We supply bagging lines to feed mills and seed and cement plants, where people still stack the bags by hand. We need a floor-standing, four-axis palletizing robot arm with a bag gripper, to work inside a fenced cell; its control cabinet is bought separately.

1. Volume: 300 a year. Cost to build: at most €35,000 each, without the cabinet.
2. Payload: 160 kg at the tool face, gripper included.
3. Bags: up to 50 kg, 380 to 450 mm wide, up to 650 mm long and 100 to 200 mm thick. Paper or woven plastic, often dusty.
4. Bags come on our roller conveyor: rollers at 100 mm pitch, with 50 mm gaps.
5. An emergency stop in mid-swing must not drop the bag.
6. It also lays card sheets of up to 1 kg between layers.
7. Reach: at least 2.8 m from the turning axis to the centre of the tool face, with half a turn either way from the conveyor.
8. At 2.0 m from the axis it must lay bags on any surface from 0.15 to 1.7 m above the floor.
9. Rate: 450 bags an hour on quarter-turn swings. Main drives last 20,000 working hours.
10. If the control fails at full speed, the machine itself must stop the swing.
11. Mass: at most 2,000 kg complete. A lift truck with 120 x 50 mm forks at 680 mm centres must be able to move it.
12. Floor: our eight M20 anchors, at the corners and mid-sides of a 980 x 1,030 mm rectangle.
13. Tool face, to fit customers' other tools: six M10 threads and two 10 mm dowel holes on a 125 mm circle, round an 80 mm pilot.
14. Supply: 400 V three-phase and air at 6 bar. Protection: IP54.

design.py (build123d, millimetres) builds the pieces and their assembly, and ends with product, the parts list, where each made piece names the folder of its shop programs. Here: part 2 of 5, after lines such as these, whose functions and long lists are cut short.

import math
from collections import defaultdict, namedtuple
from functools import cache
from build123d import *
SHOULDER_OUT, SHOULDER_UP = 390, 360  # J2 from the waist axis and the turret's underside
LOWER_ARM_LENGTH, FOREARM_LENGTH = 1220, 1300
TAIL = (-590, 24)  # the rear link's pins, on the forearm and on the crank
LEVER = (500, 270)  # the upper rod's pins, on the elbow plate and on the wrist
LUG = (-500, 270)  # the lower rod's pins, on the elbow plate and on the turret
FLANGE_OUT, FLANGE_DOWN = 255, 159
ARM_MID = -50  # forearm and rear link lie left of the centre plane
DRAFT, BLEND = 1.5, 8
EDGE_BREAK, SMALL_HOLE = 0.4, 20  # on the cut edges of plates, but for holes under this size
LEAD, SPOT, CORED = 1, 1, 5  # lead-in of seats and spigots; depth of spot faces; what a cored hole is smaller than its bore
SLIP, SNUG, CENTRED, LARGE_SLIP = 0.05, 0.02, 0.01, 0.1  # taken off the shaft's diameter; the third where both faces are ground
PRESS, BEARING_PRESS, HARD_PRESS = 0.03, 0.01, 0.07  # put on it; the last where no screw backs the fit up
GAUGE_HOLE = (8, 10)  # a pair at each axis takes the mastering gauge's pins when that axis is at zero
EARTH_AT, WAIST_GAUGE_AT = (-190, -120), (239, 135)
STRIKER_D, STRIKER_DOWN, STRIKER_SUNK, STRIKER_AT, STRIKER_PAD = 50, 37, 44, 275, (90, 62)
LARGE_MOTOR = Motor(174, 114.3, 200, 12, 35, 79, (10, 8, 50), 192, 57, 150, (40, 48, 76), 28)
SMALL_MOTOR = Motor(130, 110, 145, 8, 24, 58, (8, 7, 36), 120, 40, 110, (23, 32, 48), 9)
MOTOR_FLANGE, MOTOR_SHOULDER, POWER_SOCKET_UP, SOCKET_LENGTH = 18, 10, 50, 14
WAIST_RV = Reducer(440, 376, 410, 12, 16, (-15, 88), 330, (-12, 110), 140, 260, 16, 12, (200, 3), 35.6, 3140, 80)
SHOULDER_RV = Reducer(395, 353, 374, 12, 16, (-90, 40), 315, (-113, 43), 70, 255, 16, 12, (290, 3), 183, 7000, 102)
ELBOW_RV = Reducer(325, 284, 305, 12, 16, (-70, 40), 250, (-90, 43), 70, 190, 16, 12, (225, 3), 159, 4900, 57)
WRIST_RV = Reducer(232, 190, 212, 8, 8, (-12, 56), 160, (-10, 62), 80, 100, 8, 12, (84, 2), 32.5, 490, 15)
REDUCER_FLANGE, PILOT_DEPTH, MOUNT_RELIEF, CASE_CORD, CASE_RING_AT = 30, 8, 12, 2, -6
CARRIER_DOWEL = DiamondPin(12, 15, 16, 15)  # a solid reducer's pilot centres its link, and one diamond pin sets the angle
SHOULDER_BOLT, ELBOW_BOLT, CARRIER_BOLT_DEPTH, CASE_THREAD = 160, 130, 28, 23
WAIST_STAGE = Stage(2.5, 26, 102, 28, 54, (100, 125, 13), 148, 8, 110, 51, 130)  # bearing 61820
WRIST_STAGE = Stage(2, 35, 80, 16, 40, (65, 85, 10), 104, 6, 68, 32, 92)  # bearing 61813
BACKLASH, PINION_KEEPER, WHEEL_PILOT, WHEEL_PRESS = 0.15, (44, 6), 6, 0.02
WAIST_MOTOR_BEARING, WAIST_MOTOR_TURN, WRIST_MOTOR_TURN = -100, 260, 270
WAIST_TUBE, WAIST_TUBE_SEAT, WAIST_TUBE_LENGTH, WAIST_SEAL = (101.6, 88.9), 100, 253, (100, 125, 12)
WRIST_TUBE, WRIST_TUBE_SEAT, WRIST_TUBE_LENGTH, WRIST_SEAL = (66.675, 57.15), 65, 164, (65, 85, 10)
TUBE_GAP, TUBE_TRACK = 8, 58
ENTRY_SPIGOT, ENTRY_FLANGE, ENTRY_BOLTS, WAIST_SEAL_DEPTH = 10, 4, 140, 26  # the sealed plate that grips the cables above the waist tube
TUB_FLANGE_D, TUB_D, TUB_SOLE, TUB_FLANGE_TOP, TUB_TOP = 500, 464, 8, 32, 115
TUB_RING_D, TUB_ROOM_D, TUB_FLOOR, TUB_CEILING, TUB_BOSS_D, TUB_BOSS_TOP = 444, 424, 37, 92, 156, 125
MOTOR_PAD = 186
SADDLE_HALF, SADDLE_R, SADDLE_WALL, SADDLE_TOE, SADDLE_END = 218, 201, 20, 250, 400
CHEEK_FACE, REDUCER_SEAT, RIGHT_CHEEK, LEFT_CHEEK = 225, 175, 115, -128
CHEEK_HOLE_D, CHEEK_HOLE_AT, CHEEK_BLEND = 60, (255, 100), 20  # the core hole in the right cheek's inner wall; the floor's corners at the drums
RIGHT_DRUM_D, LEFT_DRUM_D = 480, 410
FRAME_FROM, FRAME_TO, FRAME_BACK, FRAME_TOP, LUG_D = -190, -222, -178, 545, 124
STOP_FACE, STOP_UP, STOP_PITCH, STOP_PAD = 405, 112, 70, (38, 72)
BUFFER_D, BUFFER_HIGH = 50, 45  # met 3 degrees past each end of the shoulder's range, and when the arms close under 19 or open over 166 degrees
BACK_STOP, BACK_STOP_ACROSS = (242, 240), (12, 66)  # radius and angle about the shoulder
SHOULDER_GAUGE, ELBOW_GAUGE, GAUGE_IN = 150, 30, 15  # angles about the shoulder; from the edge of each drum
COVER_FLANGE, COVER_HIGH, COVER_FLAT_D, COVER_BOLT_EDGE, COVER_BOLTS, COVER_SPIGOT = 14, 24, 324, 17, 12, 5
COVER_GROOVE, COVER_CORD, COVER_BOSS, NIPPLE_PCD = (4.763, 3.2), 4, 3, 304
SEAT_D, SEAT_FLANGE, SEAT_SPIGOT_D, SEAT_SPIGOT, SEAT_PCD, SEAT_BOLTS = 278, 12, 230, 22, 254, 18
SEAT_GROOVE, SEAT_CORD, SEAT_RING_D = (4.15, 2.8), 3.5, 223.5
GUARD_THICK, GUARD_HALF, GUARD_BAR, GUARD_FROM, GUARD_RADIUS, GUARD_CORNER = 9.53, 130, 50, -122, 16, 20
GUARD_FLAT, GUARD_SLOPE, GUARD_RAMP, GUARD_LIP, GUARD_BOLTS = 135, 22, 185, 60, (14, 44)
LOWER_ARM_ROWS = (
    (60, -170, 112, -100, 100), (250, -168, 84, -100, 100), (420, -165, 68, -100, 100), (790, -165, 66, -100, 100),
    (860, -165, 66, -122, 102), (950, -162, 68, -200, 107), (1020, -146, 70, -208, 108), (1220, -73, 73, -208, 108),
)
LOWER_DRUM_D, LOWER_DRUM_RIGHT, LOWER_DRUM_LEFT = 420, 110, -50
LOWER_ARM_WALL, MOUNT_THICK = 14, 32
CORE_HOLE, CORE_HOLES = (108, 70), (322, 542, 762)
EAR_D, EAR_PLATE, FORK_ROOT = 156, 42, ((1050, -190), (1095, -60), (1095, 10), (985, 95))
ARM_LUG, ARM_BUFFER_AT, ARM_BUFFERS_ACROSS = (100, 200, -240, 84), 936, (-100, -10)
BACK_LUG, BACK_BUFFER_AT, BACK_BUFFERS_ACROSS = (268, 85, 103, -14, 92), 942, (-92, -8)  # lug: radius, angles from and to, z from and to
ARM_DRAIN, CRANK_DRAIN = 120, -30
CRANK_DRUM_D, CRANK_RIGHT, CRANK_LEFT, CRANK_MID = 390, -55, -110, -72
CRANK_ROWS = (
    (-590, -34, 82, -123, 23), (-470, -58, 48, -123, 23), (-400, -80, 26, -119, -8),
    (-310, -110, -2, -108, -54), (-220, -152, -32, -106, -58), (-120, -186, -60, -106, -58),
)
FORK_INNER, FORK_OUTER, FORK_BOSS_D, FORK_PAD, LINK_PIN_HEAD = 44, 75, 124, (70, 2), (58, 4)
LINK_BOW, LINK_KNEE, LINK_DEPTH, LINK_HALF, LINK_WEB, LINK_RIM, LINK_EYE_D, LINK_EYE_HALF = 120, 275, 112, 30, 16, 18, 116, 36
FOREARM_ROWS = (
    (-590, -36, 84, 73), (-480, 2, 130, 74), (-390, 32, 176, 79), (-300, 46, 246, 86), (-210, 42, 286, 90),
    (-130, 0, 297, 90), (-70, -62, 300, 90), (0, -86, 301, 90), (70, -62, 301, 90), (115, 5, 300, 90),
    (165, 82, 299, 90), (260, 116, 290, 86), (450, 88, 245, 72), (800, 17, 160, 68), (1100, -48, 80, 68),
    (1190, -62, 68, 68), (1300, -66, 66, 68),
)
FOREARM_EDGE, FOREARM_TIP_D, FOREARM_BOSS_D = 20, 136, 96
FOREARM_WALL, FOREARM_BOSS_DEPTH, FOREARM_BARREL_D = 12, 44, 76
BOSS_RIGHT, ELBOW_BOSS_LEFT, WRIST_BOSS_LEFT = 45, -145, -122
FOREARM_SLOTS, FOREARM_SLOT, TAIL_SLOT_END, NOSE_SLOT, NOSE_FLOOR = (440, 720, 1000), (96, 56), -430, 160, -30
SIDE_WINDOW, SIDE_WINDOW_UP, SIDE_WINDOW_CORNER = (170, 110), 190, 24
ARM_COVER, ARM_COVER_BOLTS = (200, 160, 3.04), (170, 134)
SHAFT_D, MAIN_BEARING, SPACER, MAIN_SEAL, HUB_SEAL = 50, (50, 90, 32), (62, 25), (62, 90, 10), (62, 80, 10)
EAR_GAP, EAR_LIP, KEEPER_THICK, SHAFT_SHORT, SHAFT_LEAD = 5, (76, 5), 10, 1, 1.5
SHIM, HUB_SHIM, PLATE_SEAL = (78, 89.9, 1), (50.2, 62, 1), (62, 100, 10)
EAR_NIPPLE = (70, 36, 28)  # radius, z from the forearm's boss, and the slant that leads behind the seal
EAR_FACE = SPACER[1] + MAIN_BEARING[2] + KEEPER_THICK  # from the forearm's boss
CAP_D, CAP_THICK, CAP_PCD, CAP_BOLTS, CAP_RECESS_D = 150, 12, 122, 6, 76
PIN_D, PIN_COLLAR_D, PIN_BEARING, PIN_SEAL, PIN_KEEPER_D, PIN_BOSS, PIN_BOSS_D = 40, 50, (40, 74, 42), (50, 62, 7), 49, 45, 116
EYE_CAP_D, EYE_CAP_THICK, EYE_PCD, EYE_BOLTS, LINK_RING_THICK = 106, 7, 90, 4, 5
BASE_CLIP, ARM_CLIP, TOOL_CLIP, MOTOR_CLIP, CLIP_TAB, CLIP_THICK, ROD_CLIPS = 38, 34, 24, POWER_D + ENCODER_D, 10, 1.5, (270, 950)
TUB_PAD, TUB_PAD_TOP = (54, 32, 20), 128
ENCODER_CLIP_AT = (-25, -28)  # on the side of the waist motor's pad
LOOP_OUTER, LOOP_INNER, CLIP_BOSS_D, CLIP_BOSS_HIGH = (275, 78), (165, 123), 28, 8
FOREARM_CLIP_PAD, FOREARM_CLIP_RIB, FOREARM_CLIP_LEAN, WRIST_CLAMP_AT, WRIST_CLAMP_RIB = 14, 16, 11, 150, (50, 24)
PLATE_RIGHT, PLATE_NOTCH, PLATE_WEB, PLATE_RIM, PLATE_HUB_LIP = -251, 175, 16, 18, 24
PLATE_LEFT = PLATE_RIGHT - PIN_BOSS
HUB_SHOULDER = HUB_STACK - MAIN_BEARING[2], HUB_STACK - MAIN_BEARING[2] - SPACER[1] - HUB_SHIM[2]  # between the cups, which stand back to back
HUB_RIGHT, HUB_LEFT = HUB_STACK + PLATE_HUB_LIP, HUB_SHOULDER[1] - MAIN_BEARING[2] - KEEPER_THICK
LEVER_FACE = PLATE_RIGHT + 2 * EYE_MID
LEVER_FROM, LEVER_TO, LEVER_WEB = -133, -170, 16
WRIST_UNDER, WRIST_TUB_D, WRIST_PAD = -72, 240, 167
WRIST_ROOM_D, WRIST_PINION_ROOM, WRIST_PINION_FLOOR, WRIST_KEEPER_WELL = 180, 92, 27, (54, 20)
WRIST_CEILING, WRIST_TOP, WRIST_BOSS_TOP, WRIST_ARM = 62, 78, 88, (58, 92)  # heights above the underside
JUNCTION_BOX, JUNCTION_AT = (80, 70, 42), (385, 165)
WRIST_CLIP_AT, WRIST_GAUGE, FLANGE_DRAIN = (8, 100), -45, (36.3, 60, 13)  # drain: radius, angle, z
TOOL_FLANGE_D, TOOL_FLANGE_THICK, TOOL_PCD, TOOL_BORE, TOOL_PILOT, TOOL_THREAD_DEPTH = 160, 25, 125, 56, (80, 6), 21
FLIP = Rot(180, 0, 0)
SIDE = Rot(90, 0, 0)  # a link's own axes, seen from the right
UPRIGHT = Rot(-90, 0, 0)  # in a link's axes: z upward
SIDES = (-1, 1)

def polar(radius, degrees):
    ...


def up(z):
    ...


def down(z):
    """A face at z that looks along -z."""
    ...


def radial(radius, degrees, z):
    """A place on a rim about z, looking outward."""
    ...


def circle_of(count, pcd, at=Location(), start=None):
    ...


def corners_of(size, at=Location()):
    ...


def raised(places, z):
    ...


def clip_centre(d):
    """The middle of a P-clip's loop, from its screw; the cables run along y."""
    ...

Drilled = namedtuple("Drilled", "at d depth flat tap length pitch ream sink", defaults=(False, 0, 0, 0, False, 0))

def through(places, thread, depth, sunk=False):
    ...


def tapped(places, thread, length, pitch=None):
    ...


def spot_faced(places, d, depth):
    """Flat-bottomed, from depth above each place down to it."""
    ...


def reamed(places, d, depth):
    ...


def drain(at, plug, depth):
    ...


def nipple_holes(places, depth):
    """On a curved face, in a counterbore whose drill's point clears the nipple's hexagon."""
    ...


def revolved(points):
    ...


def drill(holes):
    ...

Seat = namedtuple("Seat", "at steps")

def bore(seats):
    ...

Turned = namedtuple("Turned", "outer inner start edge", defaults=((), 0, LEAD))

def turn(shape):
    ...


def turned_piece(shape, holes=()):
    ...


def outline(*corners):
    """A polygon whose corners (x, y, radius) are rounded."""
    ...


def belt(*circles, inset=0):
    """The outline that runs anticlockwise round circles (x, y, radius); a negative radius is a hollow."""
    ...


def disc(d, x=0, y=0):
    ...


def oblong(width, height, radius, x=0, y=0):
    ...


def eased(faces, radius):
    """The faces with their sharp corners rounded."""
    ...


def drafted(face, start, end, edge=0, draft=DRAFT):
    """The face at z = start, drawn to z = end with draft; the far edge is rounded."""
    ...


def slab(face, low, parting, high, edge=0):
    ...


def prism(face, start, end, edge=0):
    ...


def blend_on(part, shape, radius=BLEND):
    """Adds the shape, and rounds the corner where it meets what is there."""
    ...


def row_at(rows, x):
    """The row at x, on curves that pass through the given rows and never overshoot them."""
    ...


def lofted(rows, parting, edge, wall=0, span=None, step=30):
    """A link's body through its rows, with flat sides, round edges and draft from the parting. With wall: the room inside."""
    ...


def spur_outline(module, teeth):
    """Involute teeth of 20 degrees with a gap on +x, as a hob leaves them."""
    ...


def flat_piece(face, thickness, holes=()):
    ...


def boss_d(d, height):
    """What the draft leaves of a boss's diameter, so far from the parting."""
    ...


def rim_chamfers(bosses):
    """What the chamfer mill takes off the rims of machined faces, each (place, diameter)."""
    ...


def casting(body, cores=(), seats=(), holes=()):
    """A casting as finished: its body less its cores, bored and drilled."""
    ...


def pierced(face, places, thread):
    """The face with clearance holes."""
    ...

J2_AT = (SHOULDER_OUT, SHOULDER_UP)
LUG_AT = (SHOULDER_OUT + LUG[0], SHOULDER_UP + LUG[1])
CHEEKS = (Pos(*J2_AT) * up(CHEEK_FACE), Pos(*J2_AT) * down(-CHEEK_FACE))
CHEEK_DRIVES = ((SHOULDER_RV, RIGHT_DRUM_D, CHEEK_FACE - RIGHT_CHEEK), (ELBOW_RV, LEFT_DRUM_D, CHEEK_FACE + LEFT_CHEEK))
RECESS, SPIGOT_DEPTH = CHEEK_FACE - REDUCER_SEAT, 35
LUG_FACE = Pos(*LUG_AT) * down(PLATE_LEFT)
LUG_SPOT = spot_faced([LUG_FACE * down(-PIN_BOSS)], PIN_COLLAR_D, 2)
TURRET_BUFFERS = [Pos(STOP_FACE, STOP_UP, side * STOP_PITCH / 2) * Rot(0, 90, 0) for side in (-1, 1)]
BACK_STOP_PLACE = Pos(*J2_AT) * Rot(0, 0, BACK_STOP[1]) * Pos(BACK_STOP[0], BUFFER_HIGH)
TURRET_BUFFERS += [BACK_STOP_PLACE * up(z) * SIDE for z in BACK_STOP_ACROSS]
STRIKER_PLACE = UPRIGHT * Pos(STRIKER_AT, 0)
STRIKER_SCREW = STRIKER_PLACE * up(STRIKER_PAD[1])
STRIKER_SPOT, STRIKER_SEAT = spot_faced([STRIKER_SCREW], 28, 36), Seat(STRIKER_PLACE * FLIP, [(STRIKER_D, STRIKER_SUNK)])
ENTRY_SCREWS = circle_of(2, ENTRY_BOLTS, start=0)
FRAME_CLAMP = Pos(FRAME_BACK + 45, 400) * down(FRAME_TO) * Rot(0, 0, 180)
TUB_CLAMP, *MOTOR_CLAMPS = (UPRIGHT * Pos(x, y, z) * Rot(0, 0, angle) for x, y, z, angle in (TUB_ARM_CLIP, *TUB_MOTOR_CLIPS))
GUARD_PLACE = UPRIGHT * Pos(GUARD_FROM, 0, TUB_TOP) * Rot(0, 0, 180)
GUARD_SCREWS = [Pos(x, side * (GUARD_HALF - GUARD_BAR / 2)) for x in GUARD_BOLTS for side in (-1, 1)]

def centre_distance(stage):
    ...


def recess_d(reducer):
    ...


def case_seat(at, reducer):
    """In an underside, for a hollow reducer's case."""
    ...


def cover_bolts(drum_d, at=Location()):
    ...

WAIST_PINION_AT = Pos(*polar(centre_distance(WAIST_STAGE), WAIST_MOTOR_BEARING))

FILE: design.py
WAIST_MOTOR_PLACE = UPRIGHT * WAIST_PINION_AT * up(WAIST_STAGE.motor_up) * Rot(0, 0, WAIST_MOTOR_TURN)
ENCODER_CLAMP = WAIST_MOTOR_PLACE * Pos(MOTOR_PAD / 2, *ENCODER_CLIP_AT) * Rot(0, 90, 0) * Rot(0, 0, 180)
TURRET_NIPPLE = UPRIGHT * Pos(*polar(150, 160), TUB_TOP)
TURRET_SEATS = {
    "right": [Seat(CHEEKS[0], [(recess_d(SHOULDER_RV), RECESS), (SHOULDER_RV.body, RECESS + SPIGOT_DEPTH + 2)])],
    "left": [Seat(CHEEKS[1], [(recess_d(ELBOW_RV), RECESS), (ELBOW_RV.body, RECESS + SPIGOT_DEPTH + 2)]), Seat(LUG_FACE, [(PIN_D, PIN_BOSS + 2)])],
    "top": [Seat(UPRIGHT * up(TUB_BOSS_TOP), [(WAIST_SEAL[1], WAIST_SEAL_DEPTH)]), Seat(WAIST_MOTOR_PLACE, [(LARGE_MOTOR.pilot, WAIST_STAGE.motor_up - TUB_CEILING + 1)])],
    "under": [case_seat(UPRIGHT, WAIST_RV), STRIKER_SEAT],
}
TURRET_HOLES = (
    [hole for at, (reducer, drum_d, _) in zip(CHEEKS, CHEEK_DRIVES) for hole in
     tapped(cover_bolts(drum_d, at), 10, 20) + tapped(circle_of(reducer.bolts, reducer.pcd, at * up(-RECESS)), reducer.bolt, CASE_THREAD)]
    + tapped(circle_of(WAIST_RV.bolts, WAIST_RV.pcd, UPRIGHT * FLIP), WAIST_RV.bolt, CASE_THREAD)
    + tapped(circle_of(4, LARGE_MOTOR.pcd, WAIST_MOTOR_PLACE), LARGE_MOTOR.bolt, 20)
    + tapped(TURRET_BUFFERS, 10, 18)
    + tapped([GUARD_PLACE * at for at in GUARD_SCREWS], 8, 13) + tapped([TURRET_NIPPLE], 6, TUB_TOP - TUB_CEILING + 2)
    + tapped([FRAME_CLAMP, TUB_CLAMP, *MOTOR_CLAMPS, ENCODER_CLAMP], 6, 12) + tapped([UPRIGHT * up(TUB_BOSS_TOP) * at for at in ENTRY_SCREWS], 5, 10)
    + through([STRIKER_SCREW], 16, STRIKER_PAD[1] - STRIKER_SUNK) + STRIKER_SPOT
    + reamed([UPRIGHT * Pos(*polar(*WAIST_GAUGE_AT), TUB_FLANGE_TOP)], GAUGE_HOLE[0], TUB_FLANGE_TOP - TUB_SOLE + 2)
    + reamed([Pos(*J2_AT) * radial(RIGHT_DRUM_D / 2 + 3, SHOULDER_GAUGE, RIGHT_CHEEK + GAUGE_IN), Pos(*J2_AT) * radial(LEFT_DRUM_D / 2 + 3, ELBOW_GAUGE, LEFT_CHEEK - GAUGE_IN)], *GAUGE_HOLE)
)


def saddle_face(inset=0):
    low = TUB_SOLE + 30
    return belt((SADDLE_TOE - 10, low, 30), (*J2_AT, SADDLE_R), (60, 215, -100), (75, 85, 30), (75, low, 30), inset=inset)


def turret_body(stock=0):
    with BuildPart() as tub:
        add(UPRIGHT * drafted(disc(TUB_D), TUB_FLANGE_TOP, TUB_TOP, 16))
        blend_on(tub, WAIST_MOTOR_PLACE * drafted(oblong(MOTOR_PAD, MOTOR_PAD, 24), stock, -70, 20, 0), 5)
    with BuildPart() as turret:
        # Saddle: two cheek walls and the sloping floor between them
        add(slab(saddle_face(), -SADDLE_HALF, 0, SADDLE_HALF, 16))
        add(prism(saddle_face(SADDLE_WALL + 4), SADDLE_WALL - SADDLE_HALF, SADDLE_HALF - SADDLE_WALL), mode=Mode.SUBTRACT)
        gap = outline((0, 60, 0), (SADDLE_TOE, 60, 0), (SADDLE_END, 175, 0), (SADDLE_END, 0, 0), (700, 0, 0), (700, 700, 0), (0, 700, 0))
        add(prism(gap, LEFT_CHEEK, RIGHT_CHEEK, CHEEK_BLEND), mode=Mode.SUBTRACT)
        # An inner wall makes a box of the right cheek, which carries the arm
        add(prism(saddle_face(10) - disc(CHEEK_HOLE_D, *CHEEK_HOLE_AT), RIGHT_CHEEK, RIGHT_CHEEK + SADDLE_WALL))
        rib = outline((-30, 0, 6), (110, 0, 0), (110, 85, 0), (-30, 85, 0))
        add(BACK_STOP_PLACE * prism(rib, BACK_STOP_ACROSS[0] - BUFFER_D / 2 - 2, BACK_STOP_ACROSS[1] + BUFFER_D / 2 + 2) & prism(saddle_face(10), LEFT_CHEEK, RIGHT_CHEEK))
        add(prism(disc(LOWER_DRUM_D + 16, *J2_AT), LEFT_CHEEK, RIGHT_CHEEK), mode=Mode.SUBTRACT)
        add(prism(oblong(*STOP_PAD, 10, STOP_FACE - STOP_PAD[0] / 2, STOP_UP - 6), -STOP_PITCH, STOP_PITCH, 8))
        # Frame and lug for the lower levelling rod
        frame = belt((FRAME_BACK + 30, TUB_SOLE + 32, 30), (150, TUB_SOLE + 32, 30), (SHOULDER_OUT - 20, FRAME_TOP - 30, 30),
                     (20, FRAME_TOP + 50, -50), (*LUG_AT, PIN_BOSS_D / 2 + 8))
        blend_on(turret, slab(frame, FRAME_TO, FRAME_FROM - 8, FRAME_FROM, 6))
        window = outline((FRAME_BACK + 70, TUB_TOP + 20, 30), (90, TUB_TOP + 20, 30), (150, 400, 40), (FRAME_BACK + 70, 420, 40))
        add(drafted(window, FRAME_TO - 1, FRAME_FROM + 1), mode=Mode.SUBTRACT)
        blend_on(turret, drafted(disc(LUG_D, *LUG_AT), FRAME_TO + 2, PLATE_LEFT - stock, 0, 3))
        add(drafted(disc(PIN_BOSS_D - 36, *LUG_AT), FRAME_FROM + 1, PLATE_RIGHT + 2, 6), mode=Mode.SUBTRACT)
        add(prism(disc(PIN_D - CORED, *LUG_AT), PLATE_LEFT - stock, FRAME_FROM), mode=Mode.SUBTRACT)
        # Drums for the two reducers
        for at, (reducer, drum_d, depth) in zip(CHEEKS, CHEEK_DRIVES):
            add(at * drafted(disc(drum_d + 6), -depth, stock))
            relief = recess_d(reducer) / 2 - 4
            add(at * revolved([(0, stock), (relief, stock), (relief - 2, stock - RECESS), (reducer.body / 2 - 4, stock - RECESS),
                               (reducer.body / 2 - 5, -RECESS - SPIGOT_DEPTH), (relief - 6, -RECESS - SPIGOT_DEPTH), (relief, -depth), (0, -depth)]), mode=Mode.SUBTRACT)
        # Tub over the waist gears
        add(UPRIGHT * prism(disc(TUB_FLANGE_D), TUB_SOLE - 1, TUB_FLANGE_TOP, 6))
        add(tub.part)
        add([at * prism(oblong(*TUB_PAD[:2], 6, MOTOR_CLIP / 2 + 2), -TUB_PAD[2], 0) for at in MOTOR_CLAMPS[1::2]])
        add(UPRIGHT * prism(disc(TUB_RING_D), -stock, TUB_SOLE))
        add(STRIKER_PLACE * prism(belt((-30, 0, STRIKER_PAD[0] / 2), (0, 0, STRIKER_PAD[0] / 2)), -stock, STRIKER_PAD[1] + SPOT))
        add(UPRIGHT * prism(disc(TUB_BOSS_D), TUB_CEILING, TUB_BOSS_TOP + stock))
        add(UPRIGHT * prism(disc(TUB_BOSS_D + 4), TUB_BOSS_TOP + stock, WAIST_STAGE.motor_up + stock), mode=Mode.SUBTRACT)
        add(UPRIGHT * prism(disc(TUB_ROOM_D), TUB_FLOOR, TUB_CEILING, 8), mode=Mode.SUBTRACT)
        add(UPRIGHT * prism(disc(WAIST_RV.body - 8), -stock, TUB_FLOOR), mode=Mode.SUBTRACT)
        add(UPRIGHT * prism(disc(WAIST_TUBE[0] + TUBE_GAP), TUB_CEILING, TUB_BOSS_TOP + stock), mode=Mode.SUBTRACT)
        add(WAIST_MOTOR_PLACE * prism(disc(LARGE_MOTOR.pilot - 8), -50, stock), mode=Mode.SUBTRACT)
    return turret.part


def make_turret():
    return casting(turret_body(), (), [seat for seats in TURRET_SEATS.values() for seat in seats], TURRET_HOLES + LUG_SPOT)


def cover_groove_d(reducer):
    return recess_d(reducer) + 14


def cover_spots(drum_d):
    return spot_faced(cover_bolts(drum_d, up(COVER_FLANGE - SPOT)), 22, SPOT)


def cover_holes(drum_d):
    return (through(cover_bolts(drum_d, up(COVER_FLANGE)), 10, COVER_FLANGE + 4) + cover_spots(drum_d)
            + tapped(circle_of(SEAT_BOLTS, SEAT_PCD, up(COVER_HIGH)), 10, 16) + tapped([COVER_NIPPLE], 6, COVER_HIGH + COVER_SPIGOT + 2))


COVER_NIPPLE = Pos(*polar(NIPPLE_PCD / 2, 80), COVER_HIGH)
COVER_SEATS = [Seat(up(COVER_HIGH), [(SEAT_SPIGOT_D, COVER_HIGH + COVER_BOSS + 1)])]


def cover_body(reducer, drum_d, stock=0):
    """A dished ring between the cheek and the motor's seat; a boss inside keeps the seat's screw holes blind."""
    rim, foot, spigot, hole = drum_d / 2, drum_d / 2 - 2 * COVER_BOLT_EDGE, (recess_d(reducer) - CENTRED) / 2, SEAT_SPIGOT_D / 2 - 4
    return revolved([
        (hole, 2), (hole + 1, -COVER_BOSS), (SEAT_PCD / 2 + 10, -COVER_BOSS), (SEAT_PCD / 2 + 13, 2),
        (spigot - 18, 2), (spigot - 11 + stock, -COVER_SPIGOT - stock), (spigot + stock - LEAD, -COVER_SPIGOT - stock),
        (spigot + stock, LEAD - COVER_SPIGOT - stock), (spigot + 1.1 * stock, -stock), (rim - stock / 25, -stock), (rim, 2), (rim - 0.5, COVER_FLANGE - 1.5),
        (rim - 2, COVER_FLANGE), (foot, COVER_FLANGE), (foot - 2, COVER_FLANGE + 3.5), (COVER_FLAT_D / 2 + 1, COVER_HIGH - 1),
        (COVER_FLAT_D / 2 - stock, COVER_HIGH + stock), (hole + 1, COVER_HIGH + stock),
    ])


def cover(reducer, drum_d):
    with BuildPart() as piece:
        add(cover_body(reducer, drum_d))
        with BuildSketch():
            Circle((cover_groove_d(reducer) + COVER_GROOVE[0]) / 2)
            Circle((cover_groove_d(reducer) - COVER_GROOVE[0]) / 2, mode=Mode.SUBTRACT)
        extrude(amount=COVER_GROOVE[1], mode=Mode.SUBTRACT)
        bore(COVER_SEATS)
        drill(cover_holes(drum_d))
    return piece.part


def make_shoulder_cover():
    return cover(SHOULDER_RV, RIGHT_DRUM_D)


def make_crank_cover():
    return cover(ELBOW_RV, LEFT_DRUM_D)


SEAT_GROOVE_AT = -SEAT_SPIGOT / 2
SEAT_GROOVE_D = SEAT_SPIGOT_D - 2 * SEAT_GROOVE[1]
MOTOR_SEAT = Turned([(SEAT_SPIGOT_D - CENTRED, 0), (SEAT_D, SEAT_FLANGE)], [(LARGE_MOTOR.pilot, SEAT_FLANGE)], -SEAT_SPIGOT)
MOTOR_SEAT_HOLES = through(circle_of(SEAT_BOLTS, SEAT_PCD, up(SEAT_FLANGE)), 10, SEAT_FLANGE) + tapped(circle_of(4, LARGE_MOTOR.pcd, up(SEAT_FLANGE)), 12, 20)


def make_motor_seat():
    with BuildPart() as seat:
        turn(MOTOR_SEAT)
        with BuildSketch(Plane.XY.offset(SEAT_GROOVE_AT)):
            Circle(SEAT_SPIGOT_D / 2)
            Circle(SEAT_GROOVE_D / 2, mode=Mode.SUBTRACT)
        extrude(amount=SEAT_GROOVE[0], mode=Mode.SUBTRACT)
        drill(MOTOR_SEAT_HOLES)
    return seat.part


def make_cable_guard():
    """A hoop of plate that slopes down behind the turret, under the harness's loop."""
    middle = GUARD_RADIUS + GUARD_THICK / 2
    with BuildPart() as guard:
        with BuildSketch(Plane.XZ):
            with BuildLine():
                flat = Line((0, GUARD_THICK / 2), (GUARD_FLAT, GUARD_THICK / 2))
                knee = JernArc(flat @ 1, flat % 1, middle, -GUARD_SLOPE)
                ramp = PolarLine(knee @ 1, GUARD_RAMP, -GUARD_SLOPE)
                nose = JernArc(ramp @ 1, ramp % 1, middle, GUARD_SLOPE - 90)
                PolarLine(nose @ 1, GUARD_LIP, -90)
            trace(line_width=GUARD_THICK)
        extrude(amount=GUARD_HALF, both=True)
        end = Pos((knee @ 1).X, 0, (knee @ 1).Y) * Rot(0, GUARD_SLOPE, 0)
        add(end * prism(oblong(2 * (GUARD_RAMP - GUARD_BAR), 2 * (GUARD_HALF - GUARD_BAR), GUARD_CORNER), -10, 10), mode=Mode.SUBTRACT)
        add(prism(oblong(2 * GUARD_FLAT + 30, 2 * (GUARD_HALF - GUARD_BAR), 0), -10, 10), mode=Mode.SUBTRACT)
        cut_faces = [face for face in guard.faces() if any(abs(edge.length - GUARD_THICK) < 0.01 for edge in face.edges())]
        chamfer({edge for face in cut_faces for edge in face.edges() if abs(edge.length - GUARD_THICK) > 0.01}, EDGE_BREAK)
        drill(GUARD_HOLES)
    return guard.part


GUARD_HOLES = through(raised(GUARD_SCREWS, GUARD_THICK), 8, GUARD_THICK)

# ---------------------------------------------------------------- Lower arm
SHOULDER_MOUNT = REDUCER_SEAT + SHOULDER_RV.carrier[0]
ELBOW_BOSSES = (up(BOSS_RIGHT), down(ELBOW_BOSS_LEFT))
WRIST_BOSSES = (up(BOSS_RIGHT), down(WRIST_BOSS_LEFT))
LOWER_EARS = [Pos(LOWER_ARM_LENGTH, 0) * at * up(EAR_FACE) for at in ELBOW_BOSSES]
ARM_BUFFERS = [Pos(ARM_BUFFER_AT, row_at(LOWER_ARM_ROWS, ARM_BUFFER_AT)[0]) * Rot(DRAFT, 0, 0) * Rot(0, 0, 4) * up(z) * SIDE for z in ARM_BUFFERS_ACROSS]
ARM_BUFFERS += [Pos(BACK_BUFFER_AT, row_at(LOWER_ARM_ROWS, BACK_BUFFER_AT)[1]) * Rot(-DRAFT, 0, 0) * Rot(0, 0, 2) * up(z) * UPRIGHT for z in BACK_BUFFERS_ACROSS]
EAR_SEAT = [(MAIN_BEARING[1], EAR_FACE - EAR_GAP - EAR_LIP[1])]
LOWER_ARM_SEATS = [Seat(up(SHOULDER_MOUNT + PILOT_DEPTH), [(SHOULDER_RV.carrier_d, PILOT_DEPTH)])] + [Seat(at, EAR_SEAT) for at in LOWER_EARS]
CAP_SCREWS = circle_of(CAP_BOLTS, CAP_PCD)


def relief_d(reducer):
    """Within the ring that the reducer's carrier bears on."""
    return reducer.out_pcd - 4 * reducer.out_bolt


def carrier_dowel(reducer, at):
    return at * Pos(reducer.out_pcd / 2, 0)


def ear_nipples(ears, degrees):
    radius, z, slant = EAR_NIPPLE
    return [ear * radial(radius, side * degrees, z - EAR_FACE) * Rot(0, -slant, 0) for ear, side in zip(ears, (1, -1))]


def ear_bore(stock):
    """The hole that the sand leaves in an ear, from the ear's face; a lip at its end stops the seal."""
    floor = stock - EAR_SEAT[0][1]
    return drafted(disc(MAIN_BEARING[1] - CORED), stock, floor) + drafted(disc(EAR_LIP[0]), floor, EAR_GAP - EAR_FACE - 2)


ARM_NIPPLES, EAR_GREASE_WAY = ear_nipples(LOWER_EARS, 30), 30
ARM_DRAIN_PLACE = radial(LOWER_DRUM_D / 2 - 1, ARM_DRAIN, SHOULDER_MOUNT - MOUNT_RELIEF)
LOWER_ARM_HOLES = (
    tapped(circle_of(SHOULDER_RV.out_bolts, SHOULDER_RV.out_pcd, up(SHOULDER_MOUNT)), 16, MOUNT_THICK + 4)
    + reamed([carrier_dowel(SHOULDER_RV, up(SHOULDER_MOUNT))], CARRIER_DOWEL.shank_d, CARRIER_DOWEL.shank)
    + tapped([ear * at for ear in LOWER_EARS for at in CAP_SCREWS], 6, 15) + nipple_holes(ARM_NIPPLES, EAR_GREASE_WAY)
    + tapped(raised(ARM_BUFFERS, 1), 10, 22) + drain(ARM_DRAIN_PLACE, "Arm", (LOWER_DRUM_D - relief_d(SHOULDER_RV)) / 2 + 6)
    + reamed([radial(LOWER_DRUM_D / 2 - 2, SHOULDER_GAUGE - 90, LOWER_DRUM_RIGHT - GAUGE_IN)], *GAUGE_HOLE)
)

@cache
def lower_arm_body(stock=0):
    start, end, front, half = ARM_LUG
    tip, first, last, low, high = BACK_LUG
    room_d = SHOULDER_RV.body + 14
    with BuildPart() as arm:
        add(lofted(LOWER_ARM_ROWS, 0, 16))
        blend_on(arm, slab(disc(EAR_D, LOWER_ARM_LENGTH), ELBOW_BOSS_LEFT - EAR_FACE, 0, BOSS_RIGHT + EAR_FACE), 30)
        if stock:
            add([at * drafted(disc(EAR_D - 12), -1, stock) for at in LOWER_EARS])
        add(drafted(disc(CRANK_DRUM_D + 16), LOWER_DRUM_LEFT, -130, draft=-DRAFT), mode=Mode.SUBTRACT)
        add(slab(disc(LOWER_DRUM_D), LOWER_DRUM_LEFT - 2, 0, LOWER_DRUM_RIGHT, 5))
        add(slab(outline((start, -150, 0), (start + 18, front, 12), (end - 40, front, 20), (end + 20, -150, 0)), -half / 2, 0, half, 8))
        add(slab(outline((*polar(190, first - 20), 0), (*polar(tip, first + 6), 14), (*polar(tip, last), 8), (*polar(190, last), 0)), low, 0, high, 4))
        add(drafted(disc(room_d), LOWER_DRUM_RIGHT, SHOULDER_MOUNT + PILOT_DEPTH, 4), mode=Mode.SUBTRACT)
        add(drafted(disc(SHOULDER_RV.carrier_d - 8), SHOULDER_MOUNT + PILOT_DEPTH, SHOULDER_MOUNT + stock), mode=Mode.SUBTRACT)
        add(drafted(disc(room_d), LOWER_DRUM_LEFT - 2, SHOULDER_MOUNT - MOUNT_THICK, 8), mode=Mode.SUBTRACT)
        add(drafted(disc(relief_d(SHOULDER_RV)), SHOULDER_MOUNT + stock, SHOULDER_MOUNT - MOUNT_RELIEF, 4), mode=Mode.SUBTRACT)
        add([at * ear_bore(stock) for at in LOWER_EARS], mode=Mode.SUBTRACT)
    return arm.part


def fork_root(lower=0):
    points = [(x - lower, y, 0) for x, y in FORK_ROOT]
    return outline(*points, (1340, FORK_ROOT[-1][1], 0), (1340, FORK_ROOT[0][1], 0))


@cache
def lower_arm_cores():
    """The column's room with its three holes, and the gap of the fork."""
    right, left = BOSS_RIGHT + EAR_FACE - EAR_PLATE, ELBOW_BOSS_LEFT - EAR_FACE + EAR_PLATE
    with BuildPart() as room:
        add(lofted(LOWER_ARM_ROWS, 0, 8, LOWER_ARM_WALL, (100, 1090)))
        add(prism(disc(LOWER_DRUM_D + 14), -150, 150), mode=Mode.SUBTRACT)
        add(prism(fork_root(LOWER_ARM_WALL + 4), -250, 150), mode=Mode.SUBTRACT)
        add([Pos(x, 0) * SIDE * prism(oblong(*CORE_HOLE, CORE_HOLE[1] / 2 - 1), 0, 205) for x in CORE_HOLES])
    with BuildPart() as gap:
        add(prism(fork_root(), left, right))
        add([at * drafted(disc(EAR_D - 16), -EAR_PLATE + 1, EAR_GAP - EAR_FACE, draft=10) for at in LOWER_EARS], mode=Mode.SUBTRACT)
    return room.part, gap.part


def make_lower_arm():
    return casting(lower_arm_body(), lower_arm_cores(), LOWER_ARM_SEATS, LOWER_ARM_HOLES)


# ---------------------------------------------------------------- Crank and rear link
CRANK_MOUNT = -REDUCER_SEAT - ELBOW_RV.carrier[0]
CRANK_SEATS = [Seat(down(CRANK_MOUNT - PILOT_DEPTH), [(ELBOW_RV.carrier_d, PILOT_DEPTH)])]
CRANK_DRAIN_PLACE = radial(CRANK_DRUM_D / 2, CRANK_DRAIN, CRANK_MID)
CRANK_HOLES = (
    tapped(circle_of(ELBOW_RV.out_bolts, ELBOW_RV.out_pcd, down(CRANK_MOUNT)), 16, CRANK_RIGHT - CRANK_MOUNT + 4)
    + reamed([carrier_dowel(ELBOW_RV, down(CRANK_MOUNT))], CARRIER_DOWEL.shank_d, CARRIER_DOWEL.shank)
    + drain(CRANK_DRAIN_PLACE, "Arm", (CRANK_DRUM_D - relief_d(ELBOW_RV)) / 2 + 6) + reamed([radial(CRANK_DRUM_D / 2, ELBOW_GAUGE, CRANK_LEFT + GAUGE_IN)], *GAUGE_HOLE)
)
FORK_FACE_AT = FORK_OUTER + FORK_PAD[1]  # where the link pin's head bears, from the fork's middle
FORK_BORE = Drilled(Pos(*TAIL, ARM_MID + FORK_FACE_AT), PIN_COLLAR_D, FORK_FACE_AT + FORK_OUTER + 1, sink=PIN_COLLAR_D + 2 * LEAD)


def fork_pad(stock):
    return drafted(disc(FORK_PAD[0], *TAIL), ARM_MID + FORK_OUTER - 1, ARM_MID + FORK_FACE_AT + stock, draft=10)


@cache
def crank_body(stock=0):
    with BuildPart() as crank:
        add(lofted(CRANK_ROWS, CRANK_MID, 10))
        blend_on(crank, slab(disc(CRANK_DRUM_D), CRANK_LEFT, CRANK_MID, CRANK_RIGHT, 5))
        add(slab(disc(FORK_BOSS_D, *TAIL), ARM_MID - FORK_OUTER, CRANK_MID, ARM_MID + FORK_OUTER, 2))
        add(fork_pad(stock))
        add(drafted(disc(ELBOW_RV.body + 14), CRANK_LEFT, CRANK_MOUNT - PILOT_DEPTH, 4), mode=Mode.SUBTRACT)
        add(drafted(disc(ELBOW_RV.carrier_d - 8), CRANK_MOUNT - PILOT_DEPTH, CRANK_MOUNT - stock), mode=Mode.SUBTRACT)
        add(drafted(disc(relief_d(ELBOW_RV)), CRANK_MOUNT - stock, CRANK_MOUNT + MOUNT_RELIEF, 4), mode=Mode.SUBTRACT)
    return crank.part


def crank_core():
    right, left = ARM_MID + FORK_INNER, ARM_MID - FORK_INNER
    plan = outline((TAIL[0] - 100, left, 0), (-385, left, 14), (-385, left + 34, 14), (-470, right, 40), (TAIL[0] - 100, right, 0))
    return SIDE * prism(plan, -125, 135)


def make_crank():
    return casting(crank_body(), [crank_core()], CRANK_SEATS, CRANK_HOLES + [FORK_BORE])


LINK_EYES = [Pos(x, 0, LINK_EYE_HALF) for x in (0, LOWER_ARM_LENGTH)]
LINK_SEATS = [Seat(at, [(PIN_BEARING[1], LINK_EYE_HALF + PIN_BEARING[2] / 2)]) for at in LINK_EYES]
LINK_SEAL_SEATS = [Seat(at * down(-2 * LINK_EYE_HALF), [(PIN_SEAL[1], LINK_EYE_HALF - PIN_BEARING[2] / 2 + 1)]) for at in LINK_EYES]
EYE_SCREWS = circle_of(EYE_BOLTS, EYE_PCD)
LINK_HOLES = tapped([eye * at for eye in LINK_EYES for at in EYE_SCREWS], 5, 13)


def rear_link_face(inset=0):
    knees, bend = (LINK_KNEE, LOWER_ARM_LENGTH - LINK_KNEE), 300
    outer, inner = LINK_BOW + LINK_DEPTH / 2 - bend, LINK_BOW - LINK_DEPTH / 2 - bend
    end = LINK_EYE_D / 2 - 6
    return belt((0, 0, end), (knees[0] + 70, inner, -bend), (knees[1] - 70, inner, -bend), (LOWER_ARM_LENGTH, 0, end),
                (knees[1] - 40, outer, bend), (knees[0] + 40, outer, bend), inset=inset)


@cache
def rear_link_body(stock=0):
    """A bowed I-beam with a rib across its middle."""
    with BuildSketch() as bays:
        add(rear_link_face(LINK_RIM))
        with Locations((0, 0), (LOWER_ARM_LENGTH, 0)):
            Circle(LINK_EYE_D / 2 + 14, mode=Mode.SUBTRACT)
        with Locations((LOWER_ARM_LENGTH / 2, 0)):
            Rectangle(LINK_RIM, 4 * LINK_BOW, mode=Mode.SUBTRACT)
    with BuildPart() as link:
        add(slab(rear_link_face(), -LINK_HALF, 0, LINK_HALF, 6))
        add([drafted(bay, side * LINK_HALF, side * LINK_WEB / 2, 5, 5) for bay in eased(bays.faces(), 12) for side in (-1, 1)], mode=Mode.SUBTRACT)
        for x in (0, LOWER_ARM_LENGTH):
            blend_on(link, slab(disc(LINK_EYE_D, x), -LINK_EYE_HALF, 0, LINK_EYE_HALF + stock))
            add(drafted(disc(PIN_BEARING[1] - CORED, x), LINK_EYE_HALF + stock, stock - PIN_BEARING[2] / 2), mode=Mode.SUBTRACT)
            add(drafted(disc(PIN_SEAL[1] - CORED, x), stock - PIN_BEARING[2] / 2, -LINK_EYE_HALF), mode=Mode.SUBTRACT)
    return link.part


def make_rear_link():
    return casting(rear_link_body(), (), LINK_SEATS + LINK_SEAL_SEATS, LINK_HOLES)


# ---------------------------------------------------------------- Forearm
FOREARM_SECTIONS = tuple((x, y0, y1, ARM_MID - half, ARM_MID + half) for x, y0, y1, half in FOREARM_ROWS)
FOREARM_BOSSES = ((0, ELBOW_BOSS_LEFT), (FOREARM_LENGTH, WRIST_BOSS_LEFT))
FOREARM_BORES = [FORK_BORE] + [Drilled(Pos(x, 0, BOSS_RIGHT), SHAFT_D, BOSS_RIGHT - left + 1, sink=SHAFT_D + 2 * LEAD) for x, left in FOREARM_BOSSES]
ARM_COVER_PLACE, ARM_COVER_SCREWS = Pos(0, SIDE_WINDOW_UP, row_at(FOREARM_SECTIONS, 0)[3]), corners_of(ARM_COVER_BOLTS)
FOREARM_LEFT = row_at(FOREARM_SECTIONS, 0)[2]
FOREARM_CLAMP = Rot(0, 0, LOOP_INNER[1]) * Pos(LOOP_INNER[0] - clip_centre(ARM_CLIP).position.X, 0) * down(FOREARM_LEFT - CLIP_BOSS_HIGH)


def under_slot(x):
    """A clip's place on a rib across the floor; the clip and its key pass the slot above it."""
    floor, top, _ = row_at(FOREARM_ROWS, x)
    depth = round((top - floor - FOREARM_WALL - FOREARM_CLIP_PAD) * math.cos(math.radians(FOREARM_CLIP_LEAN)))
    return Pos(x, top, ARM_MID) * Rot(0, 0, -FOREARM_CLIP_LEAN) * UPRIGHT * Rot(0, 0, -90) * Pos(-(ARM_CLIP + CLIP_THICK + CLIP_TAB - 8) / 2, 0, -depth)


FOREARM_CLIPS = [under_slot(x) for x in FOREARM_SLOTS[:2]]
FOREARM_HOLES = tapped([ARM_COVER_PLACE * at for at in ARM_COVER_SCREWS], 6, FOREARM_WALL + 2) + tapped([FOREARM_CLAMP, *FOREARM_CLIPS], 6, 12)


@cache
def forearm_body(stock=0):
    half = FOREARM_ROWS[-1][3] + 1
    with BuildPart() as arm:
        add(lofted(FOREARM_SECTIONS, ARM_MID, FOREARM_EDGE))
        add(slab(disc(FORK_BOSS_D + 2, *TAIL), ARM_MID - FORK_OUTER, ARM_MID, ARM_MID + FORK_OUTER, 12))
        add(fork_pad(stock))
        add(slab(disc(FOREARM_TIP_D + 2, FOREARM_LENGTH), ARM_MID - half, ARM_MID, ARM_MID + half, 12))
        add([slab(disc(FOREARM_BOSS_D, x), left - stock, ARM_MID, BOSS_RIGHT + stock) for x, left in FOREARM_BOSSES])
        add(FOREARM_CLAMP * drafted(disc(CLIP_BOSS_D), -CLIP_BOSS_HIGH - 1, 0, 2, 5))
    return arm.part


@cache
def forearm_core():
    """The room from the tail's fork to the tip, with the slots on top and a window on each side for the harness; it leaves a barrel round each shaft."""
    with BuildPart() as core:
        add(lofted(FOREARM_SECTIONS, ARM_MID, FOREARM_EDGE - 8, FOREARM_WALL, (TAIL_SLOT_END - 20, FOREARM_LENGTH - 50)))
        add([at * drafted(disc(FOREARM_BOSS_D + 4), 0, -FOREARM_BOSS_DEPTH, 6, 6) for at in ELBOW_BOSSES], mode=Mode.SUBTRACT)
        nose = outline((-NOSE_SLOT, NOSE_FLOOR, 10), (100, NOSE_FLOOR, 0), (100, 120, 0), (-NOSE_SLOT, 120, 0))
        add(Pos(FOREARM_LENGTH, 0) * prism(nose, ARM_MID - FOREARM_SLOT[1] / 2, ARM_MID + FOREARM_SLOT[1] / 2))
        fork = outline((TAIL[0] - 100, -80, 0), (TAIL_SLOT_END - 10, -80, 0), (TAIL_SLOT_END, 70, 0), (TAIL_SLOT_END - 90, 170, 0), (TAIL[0] - 100, 170, 0))
        add(prism(fork, ARM_MID - FORK_INNER, ARM_MID + FORK_INNER))
        for x in FOREARM_SLOTS:
            top = row_at(FOREARM_ROWS, x)[1]
            add(Pos(x, top, ARM_MID) * UPRIGHT * prism(oblong(*FOREARM_SLOT, FOREARM_SLOT[1] / 2 - 1), -45, 50))
        add([drafted(oblong(*SIDE_WINDOW, SIDE_WINDOW_CORNER, 0, SIDE_WINDOW_UP), ARM_MID + side * 60, ARM_MID + side * 125) for side in SIDES])
        add([prism(disc(FOREARM_BARREL_D, x), left, BOSS_RIGHT) for x, left in FOREARM_BOSSES], mode=Mode.SUBTRACT)
        add([at * prism(oblong(240, FOREARM_CLIP_RIB, 0), -2 * FOREARM_CLIP_PAD, 0) for at in FOREARM_CLIPS], mode=Mode.SUBTRACT)
    return core.part


def make_forearm():
    return casting(forearm_body(), [forearm_core()], (), FOREARM_BORES + FOREARM_HOLES)


def arm_cover_face():
    return pierced(oblong(*ARM_COVER[:2], 20), ARM_COVER_SCREWS, 6)


def make_arm_cover():
    return flat_piece(arm_cover_face(), ARM_COVER[2])


# ---------------------------------------------------------------- Elbow plate
PLATE_MID = (PLATE_RIGHT + PLATE_LEFT) / 2
HUB_SEATS = [Seat(down(HUB_LEFT), [(MAIN_BEARING[1], HUB_SHOULDER[1] - HUB_LEFT)]),
             Seat(up(HUB_RIGHT), [(PLATE_SEAL[1], PLATE_SEAL[2] + 3), (MAIN_BEARING[1], HUB_RIGHT - HUB_SHOULDER[0])])]
HUB_NIPPLE = radial(EAR_D / 2 - 2, -90, HUB_SHOULDER[1] + 5)
PLATE_SEATS = [Seat(Pos(*at) * down(PLATE_LEFT), [(PIN_D, PIN_BOSS + 1)]) for at in (LEVER, LUG)]
PLATE_RIMS = {side: [(Pos(*at) * face, boss_d(PIN_BOSS_D, PIN_BOSS / 2)) for at in (LEVER, LUG)] for side, face in (("left", down(PLATE_LEFT)), ("right", up(PLATE_RIGHT)))}
PLATE_RIMS["left"] += [(down(HUB_LEFT), boss_d(EAR_D, HUB_LEFT - PLATE_MID))]
PLATE_CLAMP = Pos(0, PLATE_NOTCH - 12) * down(PLATE_LEFT + 3) * Rot(0, 0, -90)
PLATE_POST = Rot(0, 0, LOOP_OUTER[1]) * Pos(LOOP_OUTER[0] - clip_centre(ARM_CLIP).position.X, 0, FOREARM_LEFT - CLIP_BOSS_HIGH - ARM_CLIP - 2 * CLIP_THICK)
PLATE_HOLES = (tapped([down(HUB_LEFT) * at for at in CAP_SCREWS], 6, 15) + tapped([PLATE_CLAMP, PLATE_POST], 6, 12)
               + nipple_holes([HUB_NIPPLE], (EAR_D - EAR_LIP[0]) / 2))


def elbow_plate_face(inset=0):
    end = PIN_BOSS_D / 2 - 4
    return belt((0, 0, EAR_D / 2 + 22), (*LEVER, end), (0, PLATE_NOTCH + 200, -200), (*LUG, end), inset=inset)


@cache
def elbow_plate_body(stock=0):
    """A V of two ribbed arms on a hub; a horn in its notch has a post for the harness's clip."""
    right, left = PLATE_RIGHT - 3, PLATE_LEFT + 3
    with BuildSketch() as bays:
        add(elbow_plate_face(PLATE_RIM))
        Circle(EAR_D / 2 + 12, mode=Mode.SUBTRACT)
        Rectangle(PLATE_RIM, 3 * PLATE_NOTCH, mode=Mode.SUBTRACT)
        with Locations(LEVER, LUG):
            Circle(PIN_BOSS_D / 2 + 8, mode=Mode.SUBTRACT)
    with BuildPart() as plate:
        add(slab(elbow_plate_face(), left, PLATE_MID, right, 5))
        x, y, top = PLATE_POST.position
        add(slab(belt((x - 20, PLATE_NOTCH - 20, 36), (x, y, CLIP_BOSS_D / 2 + 6)), left + 3, PLATE_MID, right - 3, 3))
        add(drafted(disc(CLIP_BOSS_D, x, y), PLATE_MID, top, 2))
        for bay in eased(bays.faces(), 12):
            add([drafted(bay, face, PLATE_MID + side * PLATE_WEB / 2, 4, 5) for face, side in ((right, 1), (left, -1))], mode=Mode.SUBTRACT)
        blend_on(plate, slab(disc(EAR_D), HUB_LEFT - stock, PLATE_MID, HUB_RIGHT))
        add(drafted(disc(MAIN_BEARING[1] - CORED), HUB_LEFT - stock, HUB_SHOULDER[1] - stock), mode=Mode.SUBTRACT)
        add(drafted(disc(MAIN_BEARING[1] - CORED), HUB_RIGHT, HUB_SHOULDER[0] + stock), mode=Mode.SUBTRACT)
        add(prism(disc(EAR_LIP[0]), HUB_LEFT, HUB_RIGHT), mode=Mode.SUBTRACT)
        for at in (LEVER, LUG):
            blend_on(plate, slab(disc(PIN_BOSS_D, *at), PLATE_LEFT - stock, PLATE_MID, PLATE_RIGHT + stock), 3)
            add(drafted(disc(PIN_D - CORED, *at), PLATE_LEFT - stock, PLATE_RIGHT + stock), mode=Mode.SUBTRACT)
    return plate.part


def make_elbow_plate():
    return casting(elbow_plate_body(), rim_chamfers(PLATE_RIMS["left"] + PLATE_RIMS["right"]), HUB_SEATS + PLATE_SEATS, PLATE_HOLES)


# ---------------------------------------------------------------- Wrist
WRIST_AXIS = Pos(FLANGE_OUT, WRIST_UNDER) * UPRIGHT
WRIST_PINION_AT = Pos(0, -centre_distance(WRIST_STAGE))
WRIST_MOTOR_PLACE = WRIST_AXIS * WRIST_PINION_AT * up(WRIST_STAGE.motor_up) * Rot(0, 0, WRIST_MOTOR_TURN)
WRIST_EARS = [at * up(EAR_FACE) for at in WRIST_BOSSES]
LEVER_PIN = Pos(*LEVER) * down(LEVER_FACE)
LEVER_SPOT = spot_faced([LEVER_PIN * down(-PIN_BOSS)], PIN_COLLAR_D, 2)
LEVER_MID = (LEVER_FROM + LEVER_TO) / 2
JUNCTION_PLACE = Pos(*JUNCTION_AT, LEVER_FROM) * Rot(0, 0, 35)
JUNCTION_SCREWS = [Pos(side * (JUNCTION_BOX[0] / 2 - 8), 0) for side in (-1, 1)]
WRIST_NIPPLE, WRIST_EAR_NIPPLES = WRIST_AXIS * Pos(*polar(74, 180), WRIST_TOP), ear_nipples(WRIST_EARS, 160)
WRIST_CLIP = WRIST_AXIS * Pos(*WRIST_CLIP_AT, WRIST_TOP) * Rot(0, 0, -90)
WRIST_CLAMP = Pos(WRIST_CLAMP_AT, WRIST_UNDER + WRIST_TOP, ARM_MID - clip_centre(ARM_CLIP).position.X) * UPRIGHT * Rot(0, 0, -90)
WRIST_SEATS = {
    "right": [Seat(WRIST_EARS[0], EAR_SEAT)],
    "left": [Seat(WRIST_EARS[1], EAR_SEAT), Seat(LEVER_PIN, [(PIN_D, PIN_BOSS + 4)])],
    "top": [Seat(WRIST_AXIS * up(WRIST_BOSS_TOP), [WRIST_SEAL[1:]]), Seat(WRIST_MOTOR_PLACE, [(SMALL_MOTOR.pilot, 8)])],
    "under": [case_seat(WRIST_AXIS, WRIST_RV)],
}
WRIST_RIMS = {
    "right": [(WRIST_EARS[0], boss_d(EAR_D, EAR_FACE - EAR_GAP))],
    "left": [(at, boss_d(d, at.position.Z - LEVER_MID)) for at, d in ((WRIST_EARS[1], EAR_D), (LEVER_PIN, PIN_BOSS_D))],
    "top": [(WRIST_MOTOR_PLACE, WRIST_PAD)],
    "under": [(WRIST_AXIS * FLIP, WRIST_TUB_D)],
}
WRIST_HOLES = (
    tapped([ear * at for ear in WRIST_EARS for at in CAP_SCREWS], 6, 15) + nipple_holes(WRIST_EAR_NIPPLES, EAR_GREASE_WAY)
    + tapped(circle_of(WRIST_RV.bolts, WRIST_RV.pcd, WRIST_AXIS * FLIP), WRIST_RV.bolt, 17)
    + tapped(circle_of(4, SMALL_MOTOR.pcd, WRIST_MOTOR_PLACE), SMALL_MOTOR.bolt, 19)
    + tapped([JUNCTION_PLACE * at for at in JUNCTION_SCREWS], 5, 10) + tapped([WRIST_NIPPLE], 6, WRIST_TOP - WRIST_CEILING + 2)
    + tapped([WRIST_CLIP, WRIST_CLAMP], 6, 12) + reamed([WRIST_AXIS * radial(WRIST_TUB_D / 2, WRIST_GAUGE, 2 * GAUGE_IN)], *GAUGE_HOLE)
)


@cache
def wrist_body(stock=0):
    sole, ear = WRIST_UNDER + 6, EAR_D / 2 - 12
    toe = FLANGE_OUT + WRIST_TUB_D / 2 - 20
    # The toe is level with the ears, so that the casting stands on three points
    lever = belt((0, 0, ear), (toe - 24, 24 - EAR_D / 2, 24), (*LEVER, PIN_BOSS_D / 2 - 3), (30, 330, -250))
    with BuildPart() as wrist:
        # Lever for the upper rod: ribbed outside, with a window
        add(slab(lever, LEVER_TO, LEVER_MID, LEVER_FROM, 5))
        add(drafted(outline((150, 30, 12), (300, 30, 16), (300, 130, 12)), LEVER_TO, LEVER_FROM), mode=Mode.SUBTRACT)
        add(drafted(outline((320, 30, 8), (370, 30, 10), (470, 205, 10), (445, 235, 10), (320, 148, 10)), LEVER_TO, LEVER_FROM - LEVER_WEB, 4, 5), mode=Mode.SUBTRACT)
        add(slab(disc(PIN_BOSS_D, *LEVER), LEVER_FACE - stock, LEVER_MID, LEVER_FACE + PIN_BOSS + 2))
        add(prism(disc(PIN_D - CORED, *LEVER), LEVER_FACE - stock, LEVER_FACE + PIN_BOSS + 2), mode=Mode.SUBTRACT)
        # Strut down the lever's front edge
        strut = [(LEVER_FROM - 4, (toe - 4, sole + 16), (LEVER[0] + 18, LEVER[1] - 42), 13), (10, (toe - 2, sole + 16), (toe + 12, sole + 42), 9)]
        loft([up(z) * belt((*a, radius), (*b, radius)) for z, a, b, radius in strut], ruled=True)
        # Ears, the right arm and the bridge from the tub to the lever
        add(slab(belt((0, 0, ear), (FLANGE_OUT - 50, sole + 36, 36)), WRIST_ARM[0], WRIST_ARM[0] + 10, WRIST_ARM[1], 6))
        blend_on(wrist, drafted(disc(EAR_D), BOSS_RIGHT + EAR_GAP, BOSS_RIGHT + EAR_FACE + stock))
        blend_on(wrist, slab(disc(EAR_D), WRIST_BOSS_LEFT - EAR_FACE - stock, LEVER_MID, WRIST_BOSS_LEFT - EAR_GAP))
        add([at * ear_bore(stock) for at in WRIST_EARS], mode=Mode.SUBTRACT)
        add(prism(oblong(180, WRIST_TOP - 12, 10, FLANGE_OUT, WRIST_UNDER + WRIST_TOP / 2 + 3), LEVER_FROM - 4, -60))
        add(prism(oblong(*WRIST_CLAMP_RIB, 4, WRIST_CLAMP_AT + 10, WRIST_UNDER + WRIST_TOP - WRIST_CLAMP_RIB[1] / 2), LEVER_FROM - 4, ARM_MID))
        for x, floor in ((-140, LEVER_FROM - LEVER_WEB), (-62, -102), (0, -116), (60, -102)):
            add(drafted(oblong(46, 44, 10, FLANGE_OUT + x, sole + 38), LEVER_TO, floor, 4, 3), mode=Mode.SUBTRACT)
        # Tub over the wrist gears, with the motor's pad
        add(WRIST_AXIS * drafted(disc(WRIST_TUB_D), -stock, WRIST_TOP, 10, 0))
        add(WRIST_AXIS * prism(disc(WRIST_SEAL[1] + 24), WRIST_CEILING, WRIST_BOSS_TOP))
        add(WRIST_MOTOR_PLACE * drafted(disc(WRIST_PAD), stock, -34, 8, 0))
        add(WRIST_AXIS * WRIST_PINION_AT * prism(disc(124), 3, WRIST_TOP, 12))
        add(WRIST_AXIS * prism(disc(WRIST_ROOM_D), -stock, WRIST_CEILING), mode=Mode.SUBTRACT)
        add(WRIST_AXIS * prism(disc(WRIST_TUBE[0] + TUBE_GAP), WRIST_CEILING, WRIST_BOSS_TOP), mode=Mode.SUBTRACT)
        add(WRIST_AXIS * prism(disc(WRIST_SEAL[1] + 10), WRIST_BOSS_TOP, WRIST_STAGE.motor_up + 10), mode=Mode.SUBTRACT)
        add(WRIST_AXIS * WRIST_PINION_AT * prism(disc(WRIST_PINION_ROOM), WRIST_PINION_FLOOR, WRIST_STAGE.motor_up + stock), mode=Mode.SUBTRACT)
        add(WRIST_AXIS * WRIST_PINION_AT * prism(belt(*((0, y, WRIST_KEEPER_WELL[0] / 2) for y in (0, 40))), WRIST_KEEPER_WELL[1], WRIST_PINION_FLOOR), mode=Mode.SUBTRACT)
        add(strut_window(), mode=Mode.SUBTRACT)
    return wrist.part


def strut_window():
    at = Pos(400, 30, -98) * Rot(0, 0, 59) * SIDE
    return at * prism(outline((-55, -16, 10), (110, -16, 8), (-55, 46, 12)), -22, 40)


def make_wrist():
    return casting(wrist_body(), rim_chamfers(rim for side in WRIST_RIMS.values() for rim in side), [seat for seats in WRIST_SEATS.values() for seat in seats], WRIST_HOLES + LEVER_SPOT)


# ---------------------------------------------------------------- Gears, tubes and the tool flange
def wheel_bore(stage):
    """M6, tight on the bearing's outer ring, which turns under its load."""
    return stage.bearing[1] - WHEEL_PRESS


def wheel_blank(stage):
    return Turned([(stage.module * (stage.wheel + 2), stage.face)], [(wheel_bore(stage), stage.face)])


def wheel_holes(stage):
    return through(circle_of(6, stage.pcd, up(stage.face)), stage.bolt, stage.face)


def centre_gear(stage):
    with BuildPart() as gear:
        turn(wheel_blank(stage))
        extrude(spur_outline(stage.module, stage.wheel), stage.face, dir=(0, 0, 1), mode=Mode.INTERSECT)
        drill(wheel_holes(stage))
    return gear.part


def make_waist_gear():
    return centre_gear(WAIST_STAGE)


def make_wrist_gear():
    return centre_gear(WRIST_STAGE)


PINION_WIDER = 2  # than its wheel, on each side


def pinion_blank(stage, motor):
    length = stage.motor_up - MOTOR_SHOULDER - stage.wheel_up + PINION_WIDER
    return Turned([(stage.module * (stage.pinion + 2), stage.face + 2 * PINION_WIDER), (stage.pinion_hub, length)], [(motor.shaft, length)])


def keyway_top(motor):
    return motor.shaft / 2 + 3.3  # DIN 6885


def pinion(stage, motor):
    blank = pinion_blank(stage, motor)
    length = blank.outer[-1][1]
    with BuildPart() as gear:
        turn(blank)
        extrude(spur_outline(stage.module, stage.pinion), length, dir=(0, 0, 1), mode=Mode.INTERSECT)
        Box(keyway_top(motor), motor.key[0], length, align=(Align.MIN, Align.CENTER, Align.MIN), mode=Mode.SUBTRACT)
    return gear.part


def make_waist_pinion():
    return pinion(WAIST_STAGE, LARGE_MOTOR)


def make_wrist_pinion():
    return pinion(WRIST_STAGE, SMALL_MOTOR)


def keeper(d, thickness, thread):
    """An end plate with one countersunk screw: its shape and its hole."""
    return Turned([(d, thickness)]), through([up(thickness)], thread, thickness, sunk=True)


PINION_END, SHAFT_END, PIN_END = keeper(*PINION_KEEPER, 8), keeper(SPACER[0], KEEPER_THICK, 12), keeper(PIN_KEEPER_D, KEEPER_THICK, 12)


def make_pinion_keeper():
    return turned_piece(*PINION_END)


def make_shaft_keeper():
    return turned_piece(*SHAFT_END)


def make_pin_keeper():
    return turned_piece(*PIN_END)


def cable_tube(stock, seat_d, seat, length):
    """Pressed in at its foot; its head carries the centre gear's bearing, and a lip seal runs there."""
    return Turned([(seat_d + HARD_PRESS, seat), (stock[0], length - TUBE_TRACK), (seat_d - SNUG, length)], [(stock[1], length)], edge=0.5)


WAIST_TUBE_FOOT, WRIST_TUBE_FOOT = 30, 14
WAIST_SLEEVE = cable_tube(WAIST_TUBE, WAIST_TUBE_SEAT, WAIST_TUBE_FOOT, WAIST_TUBE_LENGTH)
WRIST_SLEEVE = cable_tube(WRIST_TUBE, WRIST_TUBE_SEAT, WRIST_TUBE_FOOT, WRIST_TUBE_LENGTH)


def make_waist_tube():
    return turned_piece(WAIST_SLEEVE)


def make_wrist_tube():
    return turned_piece(WRIST_SLEEVE)


FLANGE_TOP = TOOL_FLANGE_THICK + 5
TOOL_FLANGE = Turned([(TOOL_FLANGE_D, TOOL_FLANGE_THICK), (WRIST_RV.bore - SLIP, FLANGE_TOP)],
                     [TOOL_PILOT, (TOOL_BORE, FLANGE_TOP - WRIST_TUBE_FOOT), (WRIST_TUBE_SEAT, FLANGE_TOP)])
TOOL_SCREWS, TOOL_DOWELS = circle_of(6, TOOL_PCD, FLIP), circle_of(2, TOOL_PCD, FLIP, 0)
FLANGE_SCREWS = circle_of(WRIST_RV.out_bolts, WRIST_RV.out_pcd, down(9))
